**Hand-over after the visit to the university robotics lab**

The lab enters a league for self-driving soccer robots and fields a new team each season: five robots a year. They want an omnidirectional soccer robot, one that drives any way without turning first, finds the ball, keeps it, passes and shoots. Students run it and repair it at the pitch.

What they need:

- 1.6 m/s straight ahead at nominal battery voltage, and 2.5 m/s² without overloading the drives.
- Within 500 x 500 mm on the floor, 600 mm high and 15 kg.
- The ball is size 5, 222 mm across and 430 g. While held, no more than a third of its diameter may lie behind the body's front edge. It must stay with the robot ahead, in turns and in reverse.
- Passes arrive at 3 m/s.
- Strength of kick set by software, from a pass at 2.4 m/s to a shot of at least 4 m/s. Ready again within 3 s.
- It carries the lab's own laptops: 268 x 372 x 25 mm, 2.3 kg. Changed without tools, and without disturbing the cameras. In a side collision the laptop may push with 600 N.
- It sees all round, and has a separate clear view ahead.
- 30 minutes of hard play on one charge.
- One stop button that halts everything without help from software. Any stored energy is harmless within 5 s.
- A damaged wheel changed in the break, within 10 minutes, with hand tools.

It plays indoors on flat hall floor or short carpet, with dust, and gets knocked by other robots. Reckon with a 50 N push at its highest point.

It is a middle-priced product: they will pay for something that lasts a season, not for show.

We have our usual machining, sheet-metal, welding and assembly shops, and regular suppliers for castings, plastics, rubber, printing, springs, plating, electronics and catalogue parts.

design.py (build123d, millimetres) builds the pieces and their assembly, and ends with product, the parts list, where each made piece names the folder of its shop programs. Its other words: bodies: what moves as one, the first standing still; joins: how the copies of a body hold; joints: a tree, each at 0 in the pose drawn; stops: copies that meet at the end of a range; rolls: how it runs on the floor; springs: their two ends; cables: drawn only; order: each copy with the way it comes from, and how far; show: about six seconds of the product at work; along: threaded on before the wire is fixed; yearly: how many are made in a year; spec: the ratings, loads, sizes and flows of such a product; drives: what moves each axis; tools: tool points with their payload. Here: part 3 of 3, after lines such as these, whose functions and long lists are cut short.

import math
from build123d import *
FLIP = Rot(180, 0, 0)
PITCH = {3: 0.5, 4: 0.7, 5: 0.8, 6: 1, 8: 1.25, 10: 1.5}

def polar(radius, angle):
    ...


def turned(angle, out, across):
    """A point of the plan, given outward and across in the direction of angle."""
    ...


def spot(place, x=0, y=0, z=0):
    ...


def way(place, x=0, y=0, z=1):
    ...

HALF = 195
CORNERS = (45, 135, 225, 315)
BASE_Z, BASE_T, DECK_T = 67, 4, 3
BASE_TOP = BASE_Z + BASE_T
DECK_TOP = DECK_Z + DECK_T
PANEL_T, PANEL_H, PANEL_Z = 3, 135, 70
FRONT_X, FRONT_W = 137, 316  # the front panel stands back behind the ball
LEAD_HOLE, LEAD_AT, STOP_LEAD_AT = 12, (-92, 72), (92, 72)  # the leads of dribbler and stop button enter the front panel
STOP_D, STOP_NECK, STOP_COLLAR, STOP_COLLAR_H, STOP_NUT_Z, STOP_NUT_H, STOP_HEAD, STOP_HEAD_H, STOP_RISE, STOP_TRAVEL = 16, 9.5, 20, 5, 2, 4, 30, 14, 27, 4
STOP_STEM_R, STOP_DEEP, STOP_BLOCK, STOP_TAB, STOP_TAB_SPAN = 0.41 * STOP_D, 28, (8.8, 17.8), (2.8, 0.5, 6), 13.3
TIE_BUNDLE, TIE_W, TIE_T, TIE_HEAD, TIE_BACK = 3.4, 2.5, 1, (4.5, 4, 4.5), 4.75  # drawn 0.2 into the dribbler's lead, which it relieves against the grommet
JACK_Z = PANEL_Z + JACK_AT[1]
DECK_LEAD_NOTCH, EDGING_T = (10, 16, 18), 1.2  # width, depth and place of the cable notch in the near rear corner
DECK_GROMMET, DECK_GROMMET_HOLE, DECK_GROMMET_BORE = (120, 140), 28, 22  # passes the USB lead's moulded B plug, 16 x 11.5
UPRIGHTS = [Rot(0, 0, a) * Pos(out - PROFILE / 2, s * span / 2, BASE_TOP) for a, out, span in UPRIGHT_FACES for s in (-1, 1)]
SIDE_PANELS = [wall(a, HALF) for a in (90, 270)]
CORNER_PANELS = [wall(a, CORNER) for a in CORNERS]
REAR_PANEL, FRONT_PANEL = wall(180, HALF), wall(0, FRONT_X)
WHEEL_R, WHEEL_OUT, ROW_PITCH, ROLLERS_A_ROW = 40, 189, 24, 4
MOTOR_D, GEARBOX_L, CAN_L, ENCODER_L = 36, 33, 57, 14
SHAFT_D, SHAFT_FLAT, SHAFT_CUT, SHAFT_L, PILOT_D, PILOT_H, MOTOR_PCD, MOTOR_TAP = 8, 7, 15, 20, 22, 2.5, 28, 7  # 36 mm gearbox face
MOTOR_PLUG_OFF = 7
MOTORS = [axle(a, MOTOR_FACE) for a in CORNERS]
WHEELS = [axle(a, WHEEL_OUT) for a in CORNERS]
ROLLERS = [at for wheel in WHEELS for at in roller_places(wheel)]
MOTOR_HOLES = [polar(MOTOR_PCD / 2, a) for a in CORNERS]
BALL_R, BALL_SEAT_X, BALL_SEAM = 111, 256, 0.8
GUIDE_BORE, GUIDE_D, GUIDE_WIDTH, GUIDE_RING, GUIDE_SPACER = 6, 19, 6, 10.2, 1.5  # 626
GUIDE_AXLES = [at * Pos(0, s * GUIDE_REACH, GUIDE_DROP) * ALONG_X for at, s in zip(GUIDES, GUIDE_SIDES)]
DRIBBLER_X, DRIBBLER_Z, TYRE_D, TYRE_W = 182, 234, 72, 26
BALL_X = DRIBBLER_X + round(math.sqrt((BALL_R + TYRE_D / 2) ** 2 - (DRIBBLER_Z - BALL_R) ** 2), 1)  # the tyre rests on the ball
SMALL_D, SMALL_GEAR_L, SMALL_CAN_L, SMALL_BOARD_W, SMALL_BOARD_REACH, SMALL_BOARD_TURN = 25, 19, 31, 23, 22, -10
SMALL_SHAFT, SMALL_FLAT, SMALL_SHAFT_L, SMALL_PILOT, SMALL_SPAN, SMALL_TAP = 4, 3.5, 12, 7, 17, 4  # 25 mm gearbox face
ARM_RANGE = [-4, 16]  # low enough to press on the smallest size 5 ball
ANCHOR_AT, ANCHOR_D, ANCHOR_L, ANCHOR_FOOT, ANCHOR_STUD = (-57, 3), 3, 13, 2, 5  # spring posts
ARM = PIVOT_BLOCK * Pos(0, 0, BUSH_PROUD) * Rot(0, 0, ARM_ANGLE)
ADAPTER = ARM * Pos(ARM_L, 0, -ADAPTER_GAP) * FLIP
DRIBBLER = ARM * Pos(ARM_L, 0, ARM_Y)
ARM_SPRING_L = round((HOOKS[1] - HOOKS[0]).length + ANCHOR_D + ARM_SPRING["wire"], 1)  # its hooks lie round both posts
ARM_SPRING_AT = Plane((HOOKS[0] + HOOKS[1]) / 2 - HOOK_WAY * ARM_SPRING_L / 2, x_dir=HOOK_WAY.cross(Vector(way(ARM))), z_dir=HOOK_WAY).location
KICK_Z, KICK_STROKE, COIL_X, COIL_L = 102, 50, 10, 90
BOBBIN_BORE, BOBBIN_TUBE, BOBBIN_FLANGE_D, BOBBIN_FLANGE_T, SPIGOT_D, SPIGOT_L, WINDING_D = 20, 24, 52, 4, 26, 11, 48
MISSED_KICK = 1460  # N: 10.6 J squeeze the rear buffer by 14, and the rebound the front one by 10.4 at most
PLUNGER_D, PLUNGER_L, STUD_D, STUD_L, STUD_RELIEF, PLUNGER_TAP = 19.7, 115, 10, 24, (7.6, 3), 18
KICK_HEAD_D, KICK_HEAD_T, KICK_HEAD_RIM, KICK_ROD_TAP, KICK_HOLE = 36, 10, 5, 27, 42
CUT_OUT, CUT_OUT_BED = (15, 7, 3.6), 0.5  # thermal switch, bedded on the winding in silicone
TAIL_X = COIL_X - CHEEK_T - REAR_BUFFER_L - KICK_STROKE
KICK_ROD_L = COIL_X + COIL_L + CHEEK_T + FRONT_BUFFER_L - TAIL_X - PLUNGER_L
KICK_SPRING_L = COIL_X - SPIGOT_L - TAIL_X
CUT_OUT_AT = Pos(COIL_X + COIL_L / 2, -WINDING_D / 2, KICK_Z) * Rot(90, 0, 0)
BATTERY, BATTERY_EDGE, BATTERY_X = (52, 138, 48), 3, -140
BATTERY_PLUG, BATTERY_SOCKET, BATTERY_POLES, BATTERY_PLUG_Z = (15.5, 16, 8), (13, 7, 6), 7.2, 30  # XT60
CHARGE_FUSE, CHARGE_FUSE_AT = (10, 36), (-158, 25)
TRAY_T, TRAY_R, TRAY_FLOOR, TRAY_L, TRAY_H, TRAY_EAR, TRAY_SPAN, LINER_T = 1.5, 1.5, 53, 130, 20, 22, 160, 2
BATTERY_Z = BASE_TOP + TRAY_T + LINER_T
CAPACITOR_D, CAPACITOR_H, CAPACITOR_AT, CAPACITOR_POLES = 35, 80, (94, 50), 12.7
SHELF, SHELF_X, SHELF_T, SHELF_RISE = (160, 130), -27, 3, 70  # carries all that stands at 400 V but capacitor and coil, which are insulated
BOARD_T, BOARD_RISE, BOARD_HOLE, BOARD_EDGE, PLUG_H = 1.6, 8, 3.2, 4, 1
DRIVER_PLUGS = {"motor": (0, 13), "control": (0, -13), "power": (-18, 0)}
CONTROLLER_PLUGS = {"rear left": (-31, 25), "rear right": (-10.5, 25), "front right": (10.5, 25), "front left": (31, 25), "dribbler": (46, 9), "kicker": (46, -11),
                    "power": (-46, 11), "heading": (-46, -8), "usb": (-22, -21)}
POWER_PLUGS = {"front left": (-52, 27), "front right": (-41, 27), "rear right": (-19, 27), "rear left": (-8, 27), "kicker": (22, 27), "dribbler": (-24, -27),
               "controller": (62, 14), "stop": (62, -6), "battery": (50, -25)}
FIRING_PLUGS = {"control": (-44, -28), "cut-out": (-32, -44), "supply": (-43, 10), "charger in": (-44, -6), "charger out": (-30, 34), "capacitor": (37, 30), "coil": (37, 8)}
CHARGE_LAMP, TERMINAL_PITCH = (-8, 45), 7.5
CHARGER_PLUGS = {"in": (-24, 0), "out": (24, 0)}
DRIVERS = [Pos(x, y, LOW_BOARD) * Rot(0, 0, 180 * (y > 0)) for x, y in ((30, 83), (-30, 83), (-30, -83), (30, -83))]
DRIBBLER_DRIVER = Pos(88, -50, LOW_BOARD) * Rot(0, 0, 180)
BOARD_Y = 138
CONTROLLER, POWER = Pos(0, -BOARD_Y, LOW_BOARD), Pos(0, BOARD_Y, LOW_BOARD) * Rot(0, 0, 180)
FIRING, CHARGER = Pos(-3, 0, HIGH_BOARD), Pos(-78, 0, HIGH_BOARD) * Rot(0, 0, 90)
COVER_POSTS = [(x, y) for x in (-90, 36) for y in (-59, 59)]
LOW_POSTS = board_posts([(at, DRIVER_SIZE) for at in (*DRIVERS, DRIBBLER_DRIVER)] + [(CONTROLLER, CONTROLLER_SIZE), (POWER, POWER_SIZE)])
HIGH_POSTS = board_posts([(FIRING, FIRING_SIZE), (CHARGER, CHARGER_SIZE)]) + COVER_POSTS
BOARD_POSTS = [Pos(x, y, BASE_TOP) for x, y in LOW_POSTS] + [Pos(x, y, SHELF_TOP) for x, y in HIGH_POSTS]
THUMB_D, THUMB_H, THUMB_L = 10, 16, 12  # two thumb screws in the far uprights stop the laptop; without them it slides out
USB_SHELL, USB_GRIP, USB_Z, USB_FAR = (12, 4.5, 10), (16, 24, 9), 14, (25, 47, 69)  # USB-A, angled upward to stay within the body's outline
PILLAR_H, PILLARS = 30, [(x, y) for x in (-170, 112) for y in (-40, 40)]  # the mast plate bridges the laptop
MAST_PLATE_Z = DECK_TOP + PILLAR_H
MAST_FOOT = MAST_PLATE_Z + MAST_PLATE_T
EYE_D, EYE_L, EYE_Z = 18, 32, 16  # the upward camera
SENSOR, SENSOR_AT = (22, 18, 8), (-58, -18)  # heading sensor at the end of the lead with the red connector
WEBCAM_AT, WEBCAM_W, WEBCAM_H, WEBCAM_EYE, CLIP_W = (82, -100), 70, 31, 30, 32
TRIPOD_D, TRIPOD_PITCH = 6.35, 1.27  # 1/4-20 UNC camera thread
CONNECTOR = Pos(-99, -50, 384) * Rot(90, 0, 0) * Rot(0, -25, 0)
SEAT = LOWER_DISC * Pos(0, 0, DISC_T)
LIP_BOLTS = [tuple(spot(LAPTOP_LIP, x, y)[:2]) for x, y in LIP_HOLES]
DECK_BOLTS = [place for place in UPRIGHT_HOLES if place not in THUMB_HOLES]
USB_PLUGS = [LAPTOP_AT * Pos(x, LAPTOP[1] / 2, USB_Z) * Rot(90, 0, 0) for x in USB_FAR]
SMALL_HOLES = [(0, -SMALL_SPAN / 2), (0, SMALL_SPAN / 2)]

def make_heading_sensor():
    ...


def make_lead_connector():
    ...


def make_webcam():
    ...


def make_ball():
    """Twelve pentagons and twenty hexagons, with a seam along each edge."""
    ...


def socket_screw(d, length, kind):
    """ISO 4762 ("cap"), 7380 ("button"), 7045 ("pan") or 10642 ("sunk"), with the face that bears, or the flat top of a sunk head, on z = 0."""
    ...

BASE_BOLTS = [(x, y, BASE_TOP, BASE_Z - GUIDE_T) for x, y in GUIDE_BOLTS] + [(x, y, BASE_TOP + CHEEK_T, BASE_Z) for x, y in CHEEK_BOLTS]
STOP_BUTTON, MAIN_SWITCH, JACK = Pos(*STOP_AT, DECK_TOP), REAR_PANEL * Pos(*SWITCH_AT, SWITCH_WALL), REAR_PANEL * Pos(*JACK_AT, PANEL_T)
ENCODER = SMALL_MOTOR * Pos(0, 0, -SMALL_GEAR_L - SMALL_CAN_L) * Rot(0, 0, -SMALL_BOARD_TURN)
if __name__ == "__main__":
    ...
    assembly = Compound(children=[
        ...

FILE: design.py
        SEAT * Pos(*SENSOR_AT) * make_heading_sensor(),  # Heading sensor-1
        CONNECTOR * make_lead_connector(),  # Lead connector-1
        Pos(*WEBCAM_AT, MAST_FOOT) * make_webcam(),  # Webcam-1
        Pos(*WEBCAM_AT, MAST_PLATE_Z) * FLIP * socket_screw(TRIPOD_D, 9, "button"),  # Webcam screw-1
        Pos(BALL_X, 0, BALL_R) * make_ball(),  # Ball-1
    ])


# ================================================================ product
def copies(name, numbers):
    """Names of the first so many copies, or of those with the given numbers."""
    return [f"{name}-{n}" for n in (range(1, numbers + 1) if isinstance(numbers, int) else numbers)]


def one(*names):
    return [f"{name}-1" for name in names]


def thread(d, start, end, male=False, pitch=None):
    return {"male": male, "d": d, "pitch": pitch or PITCH[d], "from": list(start), "to": list(end)}


def made(name, material, finish, **more):
    return {name: {"folder": name.lower().replace(" ", "_"), "material": material, "finish": finish, **more}}


def bought(name, sold_as, material=None, finish=None, grams=None, **more):
    known = {"material": material, "finish": finish, "grams": grams}
    return {name: {"bought": sold_as, **{key: value for key, value in known.items() if value}, **more}}


ALU, ALU_SHEET, STEEL, STRONG_STEEL, STAINLESS, POM = "aluminium 6061-T6", "aluminium 5052-H32", "mild steel S235", "structural steel S355", "stainless steel 304", "acetal (POM)"
DRIVE_UNIT = "planetary gear motor 36 mm, 24 V, 19:1, 300 rpm, 0.6 N m, 1 A, encoder"
DRIBBLER_UNIT = "spur gear motor 25 mm, high-power winding, 12 V, 20:1, 500 rpm idle, 0.15 N m at 1.25 A and 400 rpm, encoder"
STOP_UNIT = "emergency stop button 16 mm, 30 mm head, twist release, 2 NC"
LAPTOP_UNIT = "laptop 15.6 inch with its own battery"
PIECES = [
    made("Base plate", ALU, "black paint"), made("Deck", ALU, "black paint"), made("Upright", "aluminium 6063-T6", "aluminium"),
    *[made(name, "polycarbonate", "black plastic") for name in ("Corner panel", "Side panel", "Rear panel", "Front panel")],
    *[made(name, "acrylic", "black plastic") for name in ("Lower disc", "Upper disc", "Shelf")],
    made("Motor bracket", STRONG_STEEL, "zinc steel"), made("Bearing block", ALU, "#1e1e1e anodised"), made("Wheel hub", "aluminium 7075-T6", "aluminium"),
    made("Wheel carrier", "PA12", "black plastic"), made("Roller", "rubber NR", "#e0c814 rubber"), made("Roller sleeve", "brass C260", "brass"), made("Wheel washer", ALU, "aluminium"),
    made("Right guide bracket", STAINLESS, "stainless steel"), made("Left guide bracket", STAINLESS, "stainless steel"),
    made("Pivot block", ALU, "aluminium"), made("Dribbler arm", ALU, "aluminium"), made("Arm spring", STAINLESS, "stainless steel"),
    made("Wheel adapter", "brass C360", "brass"), made("Dribbler rim", "PA12", "#1c2a96 plastic"),
    made("Kicker cheek", STRONG_STEEL, "zinc steel"), made("Kicker backstop", STRONG_STEEL, "zinc steel"), made("Plunger washer", STEEL, "zinc steel"),
    made("Bobbin", POM, "white plastic"), made("Kick rod", POM, "white plastic", threads=[thread(STUD_D, (0, 0, 0), (0, 0, KICK_ROD_TAP))]),  # acetal closes after tapping, and locks on the stud
    made("Plunger", "free-cutting steel 11SMnPb30", "zinc steel", threads=[thread(STUD_D, (0, 0, PLUNGER_L + STUD_RELIEF[1]), (0, 0, PLUNGER_L + STUD_L), male=True)]),
    made("Kicker spring", STAINLESS, "stainless steel"), made("Battery tray", ALU_SHEET, "aluminium"), made("Kicker cover", "PA12", "black plastic"), made("Laptop stop", STEEL, "black paint"),
    *[made(name, "FR4", "green plastic") for name in ("Driver board", "Dribbler driver", "Controller board", "Power board", "Firing board")],
    made("Mast plate", ALU, "black paint"), made("Mast post", POM, "black plastic"), made("Stay", STAINLESS, "stainless steel"),
    made("Clear tube", "acrylic", "clear"), made("Mirror half", STAINLESS, "chrome"), made("Camera seat", "PA12", "black plastic"),
    *[bought(name, size) for name, size in {
        "Bracket screw": "ISO4762 M4x16", "Block dowel": "ISO2338 3x8", "Bracket nut": "ISO10511 M4", "Guide nut": "ISO7040 M6", "Capacitor nut": "ISO4035 M8", "Standoff nut": "ISO4032 M3",
        "Wheel bearing inner ring": "BEARING 6800", "Wheel bearing outer ring": "BEARING 6800", "Guide roller inner ring": "BEARING 626", "Guide roller outer ring": "BEARING 626",
        "Socket nut": "ISO4035 M8x1", "Charging socket": "JACK 5.5x2.1",
        "Post screw": "ISO7380 M5x16", "Stay nut": "ISO4035 M5", "Seat screw": "TAPPING 2.9x13"}.items()],
    *[bought(name, f"{size} with locking patch") for name, size in {
        "Base screw": "ISO7380 M5x12", "Deck screw": "ISO7380 M5x12", "Gearbox screw": "ISO7380 M3x25", "Hub set screw": "ISO4026 M4x5", "Pivot block screw": "ISO7380 M4x10",
        "Dribbler motor screw": "ISO7380 M3x6", "Adapter set screw": "ISO4026 M3x4", "Rim screw": "ISO7380 M4x10", "Plunger screw": "ISO7380 M8x16", "Tray screw": "ISO4762 M4x6",
        "Pillar screw": "ISO7380 M4x10", "Shelf screw": "ISO7380 M4x10", "Board screw": "ISO7045 M3x6", "Drive unit screw": "ISO4762 M4x8", "Backstop screw": "ISO7380 M5x12",
        "Laptop stop screw": "ISO7380 M3x5"}.items()],
    *[bought(name, size, finish="zinc steel") for name, size in {"Panel screw": "ISO7045 M5x8 with locking patch", "Wheel screw": "ISO10642 M4x12 with locking patch", "Guide screw": "ISO7380 M6x20"}.items()],
    bought("Roller pin", "knurled hinge pin 3 x 45, steel, straight knurl 4 long at one end", "steel C45", "steel", 2.5),  # the knurl is drawn plain
    bought("Stop pin", "hardened dowel pin 4 m6 x 12, steel, ISO 8734", "hardened steel, 60 HRC", "ground steel", 1.2),
    bought("Hammer nut", "T-slot nut with a sprung ball, for profile 20, slot 6, M5, steel", "mild steel", "zinc steel", 2.6, threads=[thread(5, (0, 0, 1.3), (0, 0, -3.4))]),
    bought("Thumb screw", "knurled thumb screw M5 x 12 with a tall head 10 x 16, steel", "mild steel", "blackened steel", 11.6, threads=[thread(5, (0, 0, 0), (0, 0, -THUMB_L), male=True)]),
    bought("Drive gearbox", DRIVE_UNIT, "steel and zinc", "blackened steel", 155, threads=[thread(3, (x, y, 0), (x, y, -MOTOR_TAP)) for x, y in MOTOR_HOLES]),
    bought("Drive motor", DRIVE_UNIT, "zinc steel", "black paint", 210), bought("Drive encoder", DRIVE_UNIT, "pa6", "black plastic", 17), bought("Drive shaft", DRIVE_UNIT, "steel C45", "steel", 11),
    bought("Guide spacer", "spacer ring 6.1 x 9 x 1.5, steel", "mild steel", "zinc steel", 0.4),
    bought("Shoulder screw", "shoulder screw 6 x 10, M5, ISO 7379, 12.9, with locking patch", "alloy steel 12.9", "blackened steel", 5.9, threads=[thread(5, (0, 0, -2.4), (0, 0, -9.5), male=True)]),
    bought("Arm bush", "sintered bronze bush 6 x 10 x 10", "sintered bronze SINT-A50, oil-soaked", "bronze", 3.3),
    bought("Spring anchor", "spring anchor post M3 x 13, stainless", STAINLESS, "stainless steel", 1.5, threads=[thread(3, (0, 0, 0), (0, 0, -ANCHOR_STUD), male=True)]),
    bought("Dribbler motor", DRIBBLER_UNIT, "zinc steel", "steel", 92, threads=[thread(3, (x, y, 0), (x, y, -SMALL_TAP)) for x, y in SMALL_HOLES]),
    bought("Dribbler encoder", DRIBBLER_UNIT, "FR4", "#8fa58c plastic", 6), bought("Dribbler shaft", DRIBBLER_UNIT, "steel C45", "steel", 2),
    bought("Dribbler tyre", "model car tyre 72 x 26 for a 50 mm rim, soft high-grip compound, foam-filled", "rubber", "black rubber", 24),
    bought("Kicker coil", "enamelled copper wire 0.75 mm, 150 m, wound to a solenoid coil of 1340 turns, 6 ohm, 19 mH, taped over, for 400 V pulses", "copper", "copper", 590),
    bought("Coil cut-out", "bimetal thermal switch, opens at 65 C, self-resetting, insulated case 15 x 7 x 3.6", "PBT", "white plastic", 2),
    bought("Rear buffer", "hollow urethane buffer 38 x 25 x 40, 70 Shore A", "rubber", "#b5472a rubber", 30),
    bought("Front buffer", "hollow urethane buffer 38 x 25 x 30, 70 Shore A", "rubber", "#b5472a rubber", 23),
    bought("Kicker capacitor", "electrolytic capacitor 820 uF 450 V, 35 x 80, insulated M8 stud, shrouded terminals", "aluminium", "#1d3f8f plastic", 105, threads=[thread(8, (0, 0, 0), (0, 0, -12), male=True)]),
    bought("Capacitor charger", "capacitor charger module 24 V to 400 V, 40 W, isolated", "FR4", "green plastic", 55),
    bought("Battery", "hard-case lithium battery pack 6S, 22.2 V, 4 Ah, with protection board, balancer, thermistor and XT60 socket", "ABS", "#2b57b0 plastic", 700),
    bought("Battery plug", "XT60 plug, keyed, 30 A", "pa6", "yellow plastic", 4),

    bought("Charge fuse", "inline fuse holder with a 5 x 20 fuse, 3.15 A", "pa6", "black plastic", 5),  # carried by its lead
    bought("Cable tie", "nylon ratchet tie, 2.5 wide, closed round a 4 mm lead", "pa66", "black plastic", 0.3),
    bought("Notch edging", "self-adhesive rubber strip 3 x 1.2", "rubber", "black rubber", 0.2),
    bought("Tray liner", "self-adhesive foam sheet, 2 mm", "foam", "grey foam", 2),
    bought("Battery strap", "hook-and-loop strap 20 mm", "fabric", "black fabric", 5, flexible=True),
    bought("Base grommet", "push-in rubber grommet with a tapered lip, bore 15, groove 20 x 4", "rubber", "black rubber", 2.3, flexible=True),
    bought("Deck grommet", "push-in rubber grommet with a tapered lip, bore 22, groove 28 x 3", "rubber", "black rubber", 3, flexible=True),
    bought("Front grommet", "push-in rubber grommet with a tapered lip, bore 8, groove 12 x 3", "rubber", "black rubber", 1, flexible=True),
    bought("Shelf standoff", "aluminium spacer post M4 x 70 with a 6 mm stud, 7 across flats", "aluminium", "aluminium", 8,
           threads=[thread(4, (0, 0, 0), (0, 0, -6), male=True), thread(4, (0, 0, SHELF_RISE), (0, 0, SHELF_RISE - 10))]),
    bought("Board standoff", "brass spacer post M3 x 8 with a 6 mm stud, 5.5 across flats", "brass", "brass", 1.8,
           threads=[thread(3, (0, 0, 0), (0, 0, -6), male=True), thread(3, (0, 0, BOARD_RISE), (0, 0, BOARD_RISE - 6))]),
    bought("Mast pillar", "black brass spacer post M4 x 30, tapped at both ends, 7 across flats", "brass", "black paint", 9,
           threads=[thread(4, (0, 0, 0), (0, 0, 10)), thread(4, (0, 0, PILLAR_H), (0, 0, PILLAR_H - 10))]),
    bought("Stop button body", STOP_UNIT, "pa6", "black plastic", 5, threads=[thread(STOP_D, (0, 0, -STOP_NECK), (0, 0, -0.5), male=True, pitch=1)]),
    bought("Stop button head", STOP_UNIT, "pa6", "red plastic", 6), bought("Stop button contacts", STOP_UNIT, "pa6", "grey plastic", 5),
    bought("Stop button nut", STOP_UNIT, "pa6", "grey plastic", 1.5, threads=[thread(STOP_D, (0, 0, -STOP_NUT_Z - STOP_NUT_H + 0.1), (0, 0, -STOP_NUT_Z), pitch=1)]),
    bought("Main switch", "round rocker switch, hole 23, on-off, 16 A 250 V", "pa6", "black plastic", 8.5),
    bought("Laptop", LAPTOP_UNIT, "PC-ABS", "#222428 plastic", 2297), bought("Laptop VGA socket", LAPTOP_UNIT, "steel", "steel", 3),
    bought("USB plug", "USB plug, USB-A, right-angled, moulded on its cable", "pvc", "black plastic", 6),
    bought("Laptop pad", "self-adhesive foam pad 36 x 16 x 7, felt-faced", "foam", "black foam", 0.5),
    bought("Mirror camera", "USB camera 5 V 1 W, 18 mm barrel, M12 lens", "aluminium", "black paint", 20),
    bought("Heading sensor", "inertial and compass sensor module 5 V, I2C, self-adhesive", "ABS", "black plastic", 5),
    bought("Lead connector", "inline connector, 4 ways, 5 V 2 A", "pa6", "#d9776a plastic", 1),
    bought("Webcam", "USB webcam 5 V 1 W, on its folding clip", "ABS", "black plastic", 75, threads=[thread(TRIPOD_D, (0, 0, 0), (0, 0, 6), pitch=TRIPOD_PITCH)]),
    bought("Webcam screw", "button head screw 1/4-20 x 3/8", "steel", "zinc steel", 4, threads=[thread(TRIPOD_D, (0, 0, 0), (0, 0, -9), male=True, pitch=TRIPOD_PITCH)]),
    bought("Ball", "soccer ball, size 5", "PVC", "#f07a1c plastic", 430, prop=True),
]

WHEEL_NAMES = ("front left", "rear left", "rear right", "front right")
ROLLER_COUNT = 2 * ROLLERS_A_ROW
ROLLER_NUMBERS = [range(k * ROLLER_COUNT + 1, (k + 1) * ROLLER_COUNT + 1) for k in range(len(WHEELS))]
BODIES = {
    "frame": [],
    **{f"{name} wheel": [f"{piece}-{k}" for piece in ("Wheel carrier", "Wheel hub", "Drive shaft", "Hub set screw", "Wheel bearing inner ring", "Wheel washer", "Wheel screw")] + copies("Roller pin", numbers)
       for k, (name, numbers) in enumerate(zip(WHEEL_NAMES, ROLLER_NUMBERS), 1)},
    **{f"roller {n}": [f"Roller-{n}", f"Roller sleeve-{n}"] for n in range(1, len(ROLLERS) + 1)},
    "right guide": ["Guide roller outer ring-1"], "left guide": ["Guide roller outer ring-2"],
    "dribbler arm": one("Dribbler arm", "Arm bush", "Dribbler motor", "Dribbler encoder") + ["Spring anchor-2"] + copies("Dribbler motor screw", 2),
    "dribbler": one("Dribbler rim", "Dribbler tyre", "Dribbler shaft", "Wheel adapter", "Adapter set screw", "Rim screw"),
    "kicker": one("Plunger", "Kick rod", "Plunger washer", "Plunger screw"),
    "stop button": one("Stop button head"),
    "ball": one("Ball"),
}


def hinge(name, on, place, **more):
    return {"name": name, "type": "hinge", "on": on, "moves": name, "at": spot(place), "axis": way(place), **more}


JOINTS = [
    *[hinge(f"{name} wheel", "frame", at) for name, at in zip(WHEEL_NAMES, WHEELS)],
    *[hinge(f"roller {n}", f"{name} wheel", ROLLERS[n - 1]) for name, numbers in zip(WHEEL_NAMES, ROLLER_NUMBERS) for n in numbers],
    *[hinge(name, "frame", at * Pos(0, 0, GUIDE_SPACER + GUIDE_WIDTH / 2)) for name, at in zip(("right guide", "left guide"), GUIDE_AXLES)],
    hinge("dribbler arm", "frame", ARM, range=ARM_RANGE),
    hinge("dribbler", "dribbler arm", DRIBBLER),
    {"name": "kicker", "type": "slide", "on": "frame", "moves": "kicker", "at": [COIL_X, 0, KICK_Z], "axis": [1, 0, 0], "range": [0, KICK_STROKE]},
    {"name": "stop button", "type": "slide", "on": "frame", "moves": "stop button", "at": spot(STOP_BUTTON, z=20), "axis": way(STOP_BUTTON, z=-1), "range": [0, STOP_TRAVEL]},
    {"name": "ball", "type": "turn-slide", "on": "frame", "moves": "ball", "at": [BALL_X, 0, BALL_R], "axis": [1, 0, 0], "about": [0, 1, 0], "range": [BALL_SEAT_X - BALL_X, 300], "loose": True},
]
JOINS = [
    *[[f"Roller-{n}", f"Roller sleeve-{n}", "overmould"] for n in range(1, len(ROLLERS) + 1)],
    *[[f"Roller pin-{n}", f"Wheel carrier-{k}", "press"] for k, numbers in enumerate(ROLLER_NUMBERS, 1) for n in numbers],
    *[[f"Wheel bearing outer ring-{k}", f"Bearing block-{k}", "press"] for k in range(1, 5)],
    *[[f"Block dowel-{n}", f"Bearing block-{k}", "press"] for k in range(1, 5) for n in (2 * k - 1, 2 * k)],
    ["Arm bush-1", "Dribbler arm-1", "press"], ["Stop pin-1", "Pivot block-1", "press"], ["Dribbler tyre-1", "Dribbler rim-1", "glue"],
    ["Kicker coil-1", "Bobbin-1", "linked"], ["Coil cut-out-1", "Kicker coil-1", "glue"], *[[name, "Bobbin-1", "press"] for name in one("Rear buffer", "Front buffer")],
    *[[name, "Base plate-1", "snap"] for name in copies("Base grommet", 2)], *[[name, "Front panel-1", "snap"] for name in copies("Front grommet", 2)],
    ["Deck grommet-1", "Deck-1", "snap"], ["Notch edging-1", "Deck-1", "glue"], ["Main switch-1", "Rear panel-1", "snap"],
    *[[name, held, "tie"] for name in copies("Battery strap", 2) for held in one("Base plate", "Battery")],  # closed by hook and loop
    ["Battery plug-1", "Battery-1", "press"], *[[name, "Laptop-1", "press"] for name in copies("USB plug", 3)],  # held by their sprung contacts
    ["Laptop-1", "Deck-1", "rests"],  # between its stop, the thumb screws and the pillars, under four foam pads
    ["Laptop VGA socket-1", "Laptop-1", "solder"],
    *[[name, "Mast plate-1", "glue"] for name in copies("Laptop pad", 4)], ["Tray liner-1", "Battery tray-1", "glue"],
    *[[name, disc, "glue"] for name in copies("Clear tube", 2) for disc in one("Lower disc", "Upper disc")],  # solvent cement
    ["Mirror half-1", "Mirror half-2", "weld"],  # TIG, ground flush and polished
    ["Mirror half-1", "Upper disc-1", "glue"], ["Mirror camera-1", "Camera seat-1", "glue"], ["Heading sensor-1", "Lower disc-1", "glue"],
]

ABOVE, BELOW, FRONT, REAR, NEAR, FAR = [0, 0, 1], [0, 0, -1], [1, 0, 0], [-1, 0, 0], [0, -1, 0], [0, 1, 0]


def put(names, side=None, travel=40, **more):
    return {"put": [names] if isinstance(names, str) else names, **({"from": side, "travel": travel} if side else {}), **more}


def group(name, *steps):
    return {"group": name, "steps": list(steps)}


def wheel_steps(k):
    """One drive unit, built on the bench. Bearing and hub are pressed into their block first, so that no press force reaches the gearbox."""
    out, inward, numbers = way(WHEELS[k - 1]), way(WHEELS[k - 1], z=-1), ROLLER_NUMBERS[k - 1]
    return [
        *[group(f"roller {n}", put(f"Roller sleeve-{n}"), put(f"Roller-{n}", way(ROLLERS[n - 1]))) for n in numbers],
        group(f"wheel {k}", put(f"Wheel carrier-{k}"), *[step for n in numbers for step in (put(f"@roller {n}", way(ROLLERS[n - 1], 1, 0, 0), 25), put(f"Roller pin-{n}", way(ROLLERS[n - 1]), 55))]),
        group(f"block {k}", put(f"Bearing block-{k}"), put(copies("Block dowel", (2 * k - 1, 2 * k)), inward, 20),
              put([f"Wheel bearing {ring} ring-{k}" for ring in ("inner", "outer")], out, 20), put(f"Wheel hub-{k}", inward, 70)),
        group(f"drive {k}", put(f"Motor bracket-{k}"), put([f"Drive {part}-{k}" for part in ("gearbox", "motor", "encoder", "shaft")], inward, 70), put(f"@block {k}", out),
              put(copies("Gearbox screw", range(4 * k - 3, 4 * k + 1)), out, 80), put(f"Hub set screw-{k}", BELOW, 20),
              put(f"@wheel {k}", out, 70), put(f"Wheel washer-{k}", out), put(f"Wheel screw-{k}", out)),
        put(f"@drive {k}", BELOW, 90), put(copies("Drive unit screw", range(4 * k - 3, 4 * k + 1)), ABOVE),
    ]


def guide_steps(k, bracket):
    out = way(GUIDE_AXLES[k - 1])
    return [group(f"guide {k}", put(bracket), put(f"Guide spacer-{k}", out), put([f"Guide roller {ring} ring-{k}" for ring in ("inner", "outer")], out),
                  put(f"Guide screw-{k}", out), put(f"Guide nut-{k}", [-v for v in out], 20)), put(f"@guide {k}", BELOW)]


def panel_steps(panel, place, numbers):
    return [put(panel, way(place)), put(copies("Panel screw", numbers), way(place), 20)]


LOW_COUNT, POST_COUNT = len(LOW_POSTS), len(BOARD_POSTS)
COVER_FROM = POST_COUNT - len(COVER_POSTS) + 1
ORDER = [
    put("Base plate-1"), put(copies("Base grommet", 2), ABOVE), put("Kicker capacitor-1", ABOVE, 70), put("Capacitor nut-1", BELOW),
    *[step for k in range(1, 5) for step in wheel_steps(k)],
    *guide_steps(1, "Right guide bracket-1"), *guide_steps(2, "Left guide bracket-1"),
    group("coil", put("Bobbin-1"), put("Kicker coil-1", in_place="wound"), put("Coil cut-out-1", NEAR), put("Kicker cheek-1", REAR), put("Kicker cheek-2", FRONT)), put("@coil", ABOVE, 70),
    put(copies("Bracket screw", len(BASE_BOLTS)), ABOVE, 70), put(copies("Bracket nut", len(BASE_BOLTS)), BELOW, 70),
    put("Rear buffer-1", REAR), put("Front buffer-1", FRONT), put("Kicker spring-1", REAR, 90), put("Plunger-1", REAR, 150), put("Plunger washer-1", REAR), put("Plunger screw-1", REAR),
    put("Kicker backstop-1", REAR), put(copies("Backstop screw", 2), BELOW),
    put("Battery tray-1", ABOVE), put(copies("Tray screw", 2), ABOVE), put("Tray liner-1", ABOVE),
    put(copies("Board standoff", LOW_COUNT) + copies("Shelf standoff", 4), ABOVE), put(copies("Driver board", 4) + one("Dribbler driver", "Controller board", "Power board"), ABOVE, 60),
    put(copies("Board screw", LOW_COUNT), ABOVE, 60),
    group("shelf", put("Shelf-1"), put(copies("Board standoff", range(LOW_COUNT + 1, POST_COUNT + 1)), ABOVE), put(copies("Standoff nut", len(HIGH_POSTS)), BELOW)),
    put("@shelf", ABOVE), put(copies("Shelf screw", 4), ABOVE), put(one("Firing board", "Capacitor charger"), ABOVE), put(copies("Board screw", range(LOW_COUNT + 1, COVER_FROM)), ABOVE),
    put("Kicker cover-1", ABOVE, 50), put(copies("Board screw", range(COVER_FROM, POST_COUNT + 1)), ABOVE),
    put(copies("Upright", len(UPRIGHTS)), ABOVE, 100), put(copies("Base screw", len(UPRIGHTS)), BELOW, 70),
    put(copies("Hammer nut", (9, 11, 13, 14, 17, 18)), ABOVE, 130),
    put(copies("Hammer nut", (*range(1, 9), 10, 12, 15, 16, 19, 20)), ABOVE),
    group("front panel", put("Front panel-1"), put(copies("Front grommet", 2), FRONT)), put("@front panel", path=[[2, 0, 0], [0, 0, 140]]), put(copies("Panel screw", range(17, 21)), FRONT, 70),
    put("Kick rod-1", FRONT, 120),
    group("dribbler", put("Dribbler arm-1"), put("Arm bush-1", NEAR), put("Spring anchor-2", NEAR), put(one("Dribbler motor", "Dribbler encoder", "Dribbler shaft"), NEAR),
          put(copies("Dribbler motor screw", 2), FAR), put("Wheel adapter-1", FAR), put("Adapter set screw-1", way(ADAPTER, 1, 0, 0))),
    group("dribbler wheel", put("Dribbler rim-1"), put("Dribbler tyre-1", NEAR)),
    group("pivot", put("Pivot block-1"), put(one("Stop pin", "Spring anchor"), NEAR), put("@dribbler", NEAR), put("Shoulder screw-1", NEAR), put("Arm spring-1", NEAR),
          put("@dribbler wheel", FAR), put("Rim screw-1", FAR)),
    group("deck", put("Deck-1"), put(copies("Mast pillar", 4), ABOVE), put("Laptop stop-1", ABOVE), put(copies("Pillar screw", 4) + copies("Laptop stop screw", len(LIP_BOLTS)), BELOW),
          put("@pivot", FRONT, 160), put(copies("Pivot block screw", 2), ABOVE),
          put(one("Deck grommet", "Notch edging", "Stop button body", "Stop button head"), ABOVE), put("Stop button nut-1", BELOW), put("Stop button contacts-1", BELOW)),
    put("@deck", ABOVE, 60), put(copies("Deck screw", len(DECK_BOLTS)), ABOVE, 70),
    put("Cable tie-1", in_place="tied"), put("Battery-1", path=[[0, 0, TRAY_H], [-110, 0, 0]]), put(copies("Battery strap", 2), in_place="tied"), put("Battery plug-1", path=[[0, 12, 0], [0, 0, 35], [0, -80, 0], [-110, 0, 0]]),
    put("Charge fuse-1", REAR, 70),
    group("rear panel", put("Rear panel-1"), put(one("Main switch", "Charging socket"), REAR), put("Socket nut-1", FRONT)),
    *panel_steps("@rear panel", REAR_PANEL, range(13, 17)),
    *[step for k, at in enumerate(CORNER_PANELS, 1) for step in panel_steps(f"Corner panel-{k}", at, (2 * k - 1, 2 * k))],
    *[step for k, at in enumerate(SIDE_PANELS, 1) for step in panel_steps(f"Side panel-{k}", at, (2 * k + 7, 2 * k + 8))],
    *[group(f"stay {k}", put(f"Stay-{k}"), put(f"Stay nut-{k}", BELOW, 20), put(f"Stay nut-{k + 2}", ABOVE, 20)) for k in (1, 2)],
    group("camera", put("Camera seat-1"), put("Mirror camera-1", ABOVE)),
    group("mirror", put("Mirror half-1"), put("Mirror half-2", ABOVE)),
    group("mast", put("Mast plate-1"), put(copies("Laptop pad", 4), BELOW), put(one("Mast post", "Webcam"), ABOVE), put(copies("Post screw", 2) + one("Webcam screw"), BELOW),
          put("@stay 1", ABOVE), put("@stay 2", ABOVE), put("Lower disc-1", ABOVE), put(copies("Post screw", (3, 4)) + copies("Stay nut", (5, 6)), ABOVE),
          put("@camera", ABOVE), put("Heading sensor-1", ABOVE), put(copies("Seat screw", 2), BELOW, 20), put(copies("Clear tube", 2), ABOVE),
          put("Upper disc-1", ABOVE), put("@mirror", ABOVE)),
    put("@mast", ABOVE, 60), put(copies("Pillar screw", range(5, 9)), ABOVE, 20),
    put(one("Laptop", "Laptop VGA socket"), FAR, 2 * HALF), put(copies("Thumb screw", 2), ABOVE), put(copies("USB plug", 3), FAR), put("Lead connector-1", REAR), put("Ball-1", FRONT, 100),
]


def cable(d, finish, points, first, last, moving=0):
    """A smooth cable through points, leaving along first and arriving along last; its first "moving" points ride on the dribbler arm."""
    at = [Vector(p) for p in points]
    ways = [Vector(first), *((b - a).normalized() + (c - b).normalized() for a, b, c in zip(at, at[1:], at[2:])), Vector(last)]
    return {"d": d, "finish": finish,
            "through": [["dribbler arm" if k < moving else "frame", [round(v, 2) for v in p], [round(v, 4) for v in w.normalized()]] for k, (p, w) in enumerate(zip(at, ways))]}


def laid(d, finish, corners):
    """A cable along straight runs from corner to corner, bent at each to a radius of over three diameters."""
    at, r = [Vector(p) for p in corners], 3.2 * d
    ways = [(b - a).normalized() for a, b in zip(at, at[1:])]
    through = [(at[0], ways[0])]
    for p, before, after in zip(at[1:], ways, ways[1:]):
        cut = r * math.tan(math.radians(before.get_angle(after)) / 2)
        through += [(p - before * cut, before), (p + after * cut, after)]
    return {"d": d, "finish": finish, "through": [["frame", [round(v, 2) for v in p], [round(v, 4) for v in w]] for p, w in through + [(at[-1], ways[-1])]]}


def over(d, finish, start, end, high, *between):
    """From one upright plug to another, crossing at that height."""
    return laid(d, finish, [start, (*start[:2], high), *[(*p, high) for p in between], (*end[:2], high), end])


def plug(board, places, name, side=0):
    return spot(board, places[name][0] + side, places[name][1], BOARD_T + PLUG_H)


def motor_lead(k):
    """From a drive motor's tail, hanging under the base, up through the grommet to its driver."""
    start, end = spot(MOTORS[k], MOTOR_PLUG_OFF, 0, -GEARBOX_L - CAN_L - ENCODER_L - 4), plug(DRIVERS[k], DRIVER_PLUGS, "motor")
    i, j = (math.copysign(1, v) for v in start[:2])
    under = cable(3.5, BLACK, [start, (i * 12, j * 20, 28), (i * 4, j * 29, 19), (i * 3, j * 42, 21), (i * 3, j * 48, 36)], way(MOTORS[k], z=-1), ABOVE)
    under["through"] += over(3.5, BLACK, (i * 3, j * 48, BASE_Z), end, 106)["through"]
    return under


def dribbler_lead(finish, core):
    """One of the six cores of the twisted lead that arches from the dribbler's encoder to the front grommet and on to its driver."""
    start = Vector(spot(ENCODER, SMALL_BOARD_REACH, 0, -7))
    bow = Spline(start, (221, -84, 233), (232, -90, 205), (223, -92, 178), (200, -92, 157), (FRONT_X + 20, LEAD_AT[0], PANEL_Z + LEAD_AT[1]), tangents=(way(ENCODER, 1, 0, 0), REAR))
    points = []
    for k in range(17):
        across, along = polar(1.3, 60 * core + 90 * k)
        points.append(bow @ (k / 16) + Vector(0, across, 0) + (bow % (k / 16)).cross(Vector(FAR)).normalized() * along)
    lead, side = cable(1.2, finish, points, bow % 0, REAR, moving=2), points[-1] - bow @ 1
    end = plug(DRIBBLER_DRIVER, DRIVER_PLUGS, "motor", 2.5 * core - 6.25)
    front, back, bend = (Vector(x, LEAD_AT[0], PANEL_Z + LEAD_AT[1]) + side for x in (FRONT_X - TIE_BACK + TIE_W / 2, FRONT_X - TIE_BACK - TIE_W / 2, 105))
    lead["through"] += laid(1.2, finish, [front, back])["through"][:1] + laid(1.2, finish, [back, bend, (*end[:2], 125 + 2 * side.Z), end])["through"]
    return lead


def stop_lead(block, side):
    """One core from a tab of one of the stop button's two contact blocks, through the front panel to the power board."""
    tab = spot(STOP_BUTTON, block * STOP_BLOCK[0] / 2, side * STOP_TAB_SPAN / 2, -STOP_DEEP - STOP_TAB[2])
    y, z = STOP_LEAD_AT[0] + 1.25 * side, PANEL_Z + STOP_LEAD_AT[1] - 1.25 * block
    end = spot(POWER, POWER_PLUGS["stop"][0], POWER_PLUGS["stop"][1] - 2.5 * block - 1.25 * side, BOARD_T + PLUG_H)
    return laid(1.6, RED, [tab, (*tab[:2], z + 24), (tab[0], y, z + 10), (tab[0], y, z), (100, y, z), (60, BOARD_Y + 2 * side, z), (*end[:2], z), end])


def pulse_lead(finish, start, name, side):
    """One 1 kV core from capacitor or coil, through the cover's front slot to its terminal."""
    x, y, z = plug(FIRING, FIRING_PLUGS, name)
    return over(2.5, finish, start, (x, y + side * TERMINAL_PITCH / 2, z), 180, (x + 26, y + 1.5 * side), (x + 12, y + 1.5 * side))


def joined(*parts):
    return {**parts[0], "through": [point for part in parts for point in part["through"]]}


def charge_lead(finish, x, y, turn, end):
    """One core from the charging socket to the battery's plug; the red one carries the fuse."""
    middle, low = CHARGE_FUSE_AT[1] + CHARGE_FUSE[1] / 2, end[2] + 2.4
    return joined(laid(1.6, finish, [spot(JACK, -y, 0, -13), (x, y, JACK_Z), (x, middle - 1, JACK_Z)]),
                  laid(1.6, finish, [(x, middle + 1, JACK_Z), (x, turn, JACK_Z), (end[0], turn, JACK_Z), (end[0], turn, low), (*end[:2], low)]))


# Rails
#   22.2 V, 15 A fuse: the pack's protection board - XT60 plug - main switch - power board. The charging socket joins the plug through a 3.15 A fuse.
#   22.2 V switched, 14 A at most, precharged through 22 ohm before its relay closes: four drivers (2.7 A, a 3 A fuse each) and the 12 V converter (2 A fuse).
#   22.2 V kicker, 2 A, 3 A fuse, behind the relay and a transistor: firing board, and through it the capacitor charger.
#   12 V, 2 A, switched: the dribbler's driver, limited to 1.6 A.
#   5 V, 1 A, own fuse, ahead of the relay: controller, and through it the heading sensor and, at 3.3 V, the five encoders.
#   400 V, isolated: charger - firing board - capacitor (66 J) and coil (40 A peak, over in 13 ms). It feeds the gate driver through a red lamp, which shows the charge.
#     When the kicker's 22.2 V goes, by stop button, main switch or a pulled plug, 2 kohm empty the capacitor: under 60 V in 3.1 s.
#   The laptop runs on its own battery and feeds both cameras by USB.
# Stop button
#   Its first contact breaks the relay's coil and the precharge. Its second breaks the enable line: the relay's transistor and the kicker's supply go off,
#   and gates on the controller board block the kick and put all five bridges in brake. The controller reads that line and the switched rail;
#   it closes the relay only on a charged rail and a new command, and not again if the rail stayed up after a stop (a welded contact).
# Loads
#   Each drive motor and its encoder: a six-core lead to its driver; a six-core control cable from the driver to the controller.
#   Dribbler motor and encoder: six twisted cores to the dribbler's driver, tied behind their grommet; the controller stops it after a second's stall.
#   Kicker coil: two leads to the firing board, fired by the controller over two cores. Its thermal switch lies in the trigger line: two cores to the firing board.
#   Stop button: four cores to the power board. Heading sensor: four cores to the controller. Controller: five cores to the power board, USB to the laptop.
#   Plugs of different voltage or pin order differ in series or number of ways; the 400 V leads are fixed in terminals under the cover.
#   Leads end in the boards' keyed sockets; the plugs there, fitted once the lead is laid, are left out
BLACK, RED, GREY, ORANGE = "black rubber", "red rubber", "grey rubber", "orange rubber"
BATTERY_END = [(BATTERY_X + s * BATTERY_POLES / 2, BATTERY[1] / 2 + BATTERY_PLUG[1], BATTERY_Z + BATTERY_PLUG_Z) for s in (-1, 1)]
BATTERY_PINS = [(x, BATTERY[1] / 2 - BATTERY_SOCKET[1], z) for x, y, z in BATTERY_END]  # each lead runs on as its contact in the plug
SWITCH_TABS = [spot(MAIN_SWITCH, 0, s * 3.5, -25) for s in (-1, 1)]
BATTERY_TERMINALS = [plug(POWER, POWER_PLUGS, "battery", s * 2.5) for s in (-1, 1)]
CAPACITOR_TOPS = [(CAPACITOR_AT[0], CAPACITOR_AT[1] + s * CAPACITOR_POLES / 2, BASE_TOP + CAPACITOR_H + 6) for s in (-1, 1)]
COIL_ENDS = [(86, y, KICK_Z + math.sqrt((WINDING_D / 2) ** 2 - y**2)) for y in (4, 12)]
CUT_OUT_END = spot(CUT_OUT_AT, -CUT_OUT[0] / 2, 0, CUT_OUT[2] / 2)
FIRING_ENDS = {name: plug(FIRING, FIRING_PLUGS, name) for name in FIRING_PLUGS}
CHARGER_TOPS = {name: spot(CHARGER, *at, BOARD_T + 10) for name, at in CHARGER_PLUGS.items()}
USB_ENDS = [spot(at, 0, USB_GRIP[1] - 4, -USB_GRIP[2] / 2) for at in USB_PLUGS]
NOTCH = [(*turned(CORNERS[2], out, DECK_LEAD_NOTCH[2]), z) for out, z in ((224, DECK_TOP - 0.5), (202, DECK_TOP - 0.5), (202, 165))]
CABLES = [
    laid(3, RED, [BATTERY_PINS[0], (BATTERY_END[0][0], 100, BATTERY_END[0][2]), (BATTERY_END[0][0], 100, SWITCH_TABS[0][2]), (BATTERY_END[0][0], *SWITCH_TABS[0][1:]), SWITCH_TABS[0]]),
    laid(3, RED, [SWITCH_TABS[1], (-130, *SWITCH_TABS[1][1:]), (*BATTERY_TERMINALS[0][:2], SWITCH_TABS[1][2]), BATTERY_TERMINALS[0]]),
    laid(3, BLACK, [BATTERY_PINS[1], (BATTERY_END[1][0], 110, BATTERY_END[1][2]), (*BATTERY_TERMINALS[1][:2], BATTERY_END[1][2]), BATTERY_TERMINALS[1]]),
    charge_lead(RED, CHARGE_FUSE_AT[0], -1.5, 91, BATTERY_END[0]), charge_lead(BLACK, -168, 1.5, 96, BATTERY_END[1]),
    *[stop_lead(block, side) for block in (-1, 1) for side in (-1, 1)],
    *[motor_lead(k) for k in range(len(MOTORS))],
    *[dribbler_lead(f"{colour} rubber", core) for core, colour in enumerate(("orange", "yellow", "brown", "black", "red", "white"))],
    *[over(3, GREY, plug(CONTROLLER, CONTROLLER_PLUGS, name), plug(at, DRIVER_PLUGS, "control"), high) for name, at, high in zip(WHEEL_NAMES, DRIVERS, (191, 191, 104, 104))],
    *[over(3.5, RED, plug(POWER, POWER_PLUGS, name), plug(at, DRIVER_PLUGS, "power"), high) for name, at, high in zip(WHEEL_NAMES, DRIVERS, (104, 104, 195, 195))],
    over(3, RED, plug(POWER, POWER_PLUGS, "dribbler"), plug(DRIBBLER_DRIVER, DRIVER_PLUGS, "power"), 134, (64, 100), (64, -20)),
    over(3, GREY, plug(CONTROLLER, CONTROLLER_PLUGS, "dribbler"), plug(DRIBBLER_DRIVER, DRIVER_PLUGS, "control"), 115),
    over(4, GREY, plug(POWER, POWER_PLUGS, "controller"), plug(CONTROLLER, CONTROLLER_PLUGS, "power"), 130, (-66, 80), (-66, -80)),
    over(3, RED, plug(POWER, POWER_PLUGS, "kicker"), FIRING_ENDS["supply"], 180, (FIRING_ENDS["supply"][0], 72)),
    over(3, RED, FIRING_ENDS["charger in"], CHARGER_TOPS["in"], 178),
    over(2.5, GREY, plug(CONTROLLER, CONTROLLER_PLUGS, "kicker"), FIRING_ENDS["control"], 172, (FIRING_ENDS["control"][0], -72)),
    laid(2, GREY, [CUT_OUT_END, (36, *CUT_OUT_END[1:]), (-10, -34, 120), (FIRING_ENDS["cut-out"][0], -70, 125), (FIRING_ENDS["cut-out"][0], -70, 167), (*FIRING_ENDS["cut-out"][:2], 167), FIRING_ENDS["cut-out"]]),
    over(3, ORANGE, CHARGER_TOPS["out"], FIRING_ENDS["charger out"], 176),
    *[pulse_lead(finish, top, "capacitor", side) for finish, top, side in zip((ORANGE, BLACK), CAPACITOR_TOPS, (-1, 1))],
    *[pulse_lead(ORANGE, start, "coil", side) for start, side in zip(COIL_ENDS, (-1, 1))],
    laid(3.5, BLACK, [plug(CONTROLLER, CONTROLLER_PLUGS, "usb"), (*plug(CONTROLLER, CONTROLLER_PLUGS, "usb")[:2], 200), (-22, 100, 200), (70, 126, 188), (*DECK_GROMMET, 188),
                      (*DECK_GROMMET, 258), (*USB_ENDS[2][:2], 258), USB_ENDS[2]]),
    joined(cable(3, BLACK, [(WEBCAM_AT[0] + 7, WEBCAM_AT[1], 273), (76, -100, 273), (64, -95, 271), (54, -82, 262), (54, -62, 258), (63, -44, 274), (59, -30, 294), (45, -20, 301), (30, -10, 297),
                            (19, 2, 288), (6, 16, 296), (-9, 32, 303), (-26, 52, 291), (-30, 85, 262), (-20, 120, 246), (USB_ENDS[1][0], 160, 260)], REAR, FAR),
           laid(3, BLACK, [(USB_ENDS[1][0], 168, 260), (*USB_ENDS[1][:2], 260), USB_ENDS[1]])),
    joined(laid(3, BLACK, [spot(SEAT, z=EYE_Z), spot(SEAT, z=4), spot(SEAT, -44, 0, 4)]),
           cable(3, BLACK, [spot(SEAT, -47, 0, 4), spot(SEAT, -57, 14, 10), spot(SEAT, -52, 45, 8), (-84, 76, 372), (-86, 90, 360), (-97, 84, 345), (-106, 70, 328), (-117, 60, 309), (-122, 60, 292),
                            (-113, 72, 283), (-100, 80, 291), (-85, 86, 300), (-68, 94, 297), (-42, 114, 294), (-27, 133, 305), (-16, 155, 303), (-7, 177, 282), USB_ENDS[0]], REAR, BELOW)),
    joined(cable(2.5, BLACK, [spot(SEAT, *SENSOR_AT, SENSOR[2]), (-94, -32, 385), spot(CONNECTOR), (-102, -66, 376), (-102, -70, 355), (-101, -68, 328), (-97, -59, 311), (-87, -44, 306), (-75, -30, 302),
                              (-61, -19, 291), (-54, -18, 274), (-62, -40, 256), (-78, -80, 250), (-93, -108, 252), (-105, -124, 258), (-120, -136, 249), (-138, -150, 243), (-152, -170, 245),
                              (-159, -187, 245), (-159, -198, 235), (-154, -199, 219), (-151, -189, NOTCH[0][2])], ABOVE, (0.3, 1, 0)),
           laid(2.5, BLACK, [*NOTCH, (-100, -140, 135), (*plug(CONTROLLER, CONTROLLER_PLUGS, "heading")[:2], 120), plug(CONTROLLER, CONTROLLER_PLUGS, "heading")])),
]


def ball_turned(angle):
    """The ball and the dribbling wheel that rolls on it."""
    return {"ball.turn": angle, "dribbler": round(angle * BALL_R / (TYRE_D / 2))}


product = {
    "name": "Omnidirectional soccer robot",
    "yearly": 5,
    "pieces": {name: entry for piece in PIECES for name, entry in piece.items()},
    "bodies": BODIES,
    "joins": JOINS,
    "joints": JOINTS,
    "stops": [{"joint": "dribbler arm", "at": at, "between": ["Dribbler arm-1", "Stop pin-1"]} for at in ARM_RANGE]
    + [{"joint": "kicker", "at": 0, "between": ["Kick rod-1", "Front buffer-1"]}, {"joint": "kicker", "at": KICK_STROKE, "between": ["Plunger washer-1", "Rear buffer-1"]}],
    "springs": [{"copy": "Arm spring-1", "from": ["frame", spot(ARM_SPRING_AT)], "to": ["dribbler arm", spot(ARM_SPRING_AT, z=ARM_SPRING_L)]},
                {"copy": "Kicker spring-1", "from": ["kicker", [TAIL_X, 0, KICK_Z]], "to": ["frame", [TAIL_X + KICK_SPRING_L, 0, KICK_Z]]}],
    "drives": [
        *[{"joint": f"{name} wheel", "by": [f"Drive gearbox-{k}", f"Drive shaft-{k}"], "rated": 0.6, "peak": 1.5, "speed": 1660} for k, name in enumerate(WHEEL_NAMES, 1)],  # at 22.2 V: 1.6 m/s
        {"joint": "dribbler", "by": one("Dribbler motor", "Dribbler shaft"), "rated": 0.15, "peak": 0.2, "speed": 2400},  # the peak is the driver's limit
        {"joint": "kicker", "by": one("Kicker coil", "Plunger"), "rated": 60, "peak": 230, "speed": 4000},
    ],
    "cables": CABLES,
    "order": ORDER,
    "rolls": {"along": [1, 0, 0], "wheels": [[f"{name} wheel", *copies("Roller", numbers)] for name, numbers in zip(WHEEL_NAMES, ROLLER_NUMBERS)]},
    "show": [
        {"move": {"ball.slide": BALL_SEAT_X - BALL_X, "dribbler arm": 2.7, **ball_turned(-120)}, "seconds": 0.8},
        {"move": {"roll": 500, **ball_turned(140)}, "seconds": 1.8},
        {"move": {"roll": 300, **ball_turned(35)}, "seconds": 1},
        {"move": {"ball.slide": 45, "kicker": KICK_STROKE, "dribbler arm": ARM_RANGE[0]}, "seconds": 0.3},
        {"move": {"ball.slide": 300, "ball.turn": 170, "kicker": 0}, "seconds": 0.9},
        {"move": {"roll": 0}, "seconds": 1.2},
    ],
    "tools": [{"on": "Kick rod-1", "at": [TAIL_X + PLUNGER_L + KICK_ROD_L + KICK_HEAD_T, 0, KICK_Z], "payload_kg": 0.43}],  # the ball is pushed, not carried
    "spec": {
        "grams": 12000,
        "volts": 22.2,
        "work": [{"drive": "kicker", "by": "motor", "out": "kicker", "travel": KICK_STROKE, "newtons": 25, "rated": 60}],
        "loads": [
            {"joint": "kicker", "newtons": MISSED_KICK},
            {"on": "Laptop stop-1", "newtons": 600, "way": NEAR},  # the laptop in a side collision
            {"joint": "front left wheel", "newton_metres": 1.5},
            {"on": "Wheel carrier-1", "newtons": 200, "way": ABOVE},
            {"on": "Guide roller outer ring-2", "newtons": 170, "way": [-0.58, 0.62, -0.54]},  # a pass at 3 m/s
            {"on": "Corner panel-4", "newtons": 100, "way": way(CORNER_PANELS[3], z=-1)},
            {"on": "Dribbler arm-1", "newtons": 100, "way": BELOW},
            {"on": "Upper disc-1", "newtons": 50, "way": FRONT},
        ],
    },
}
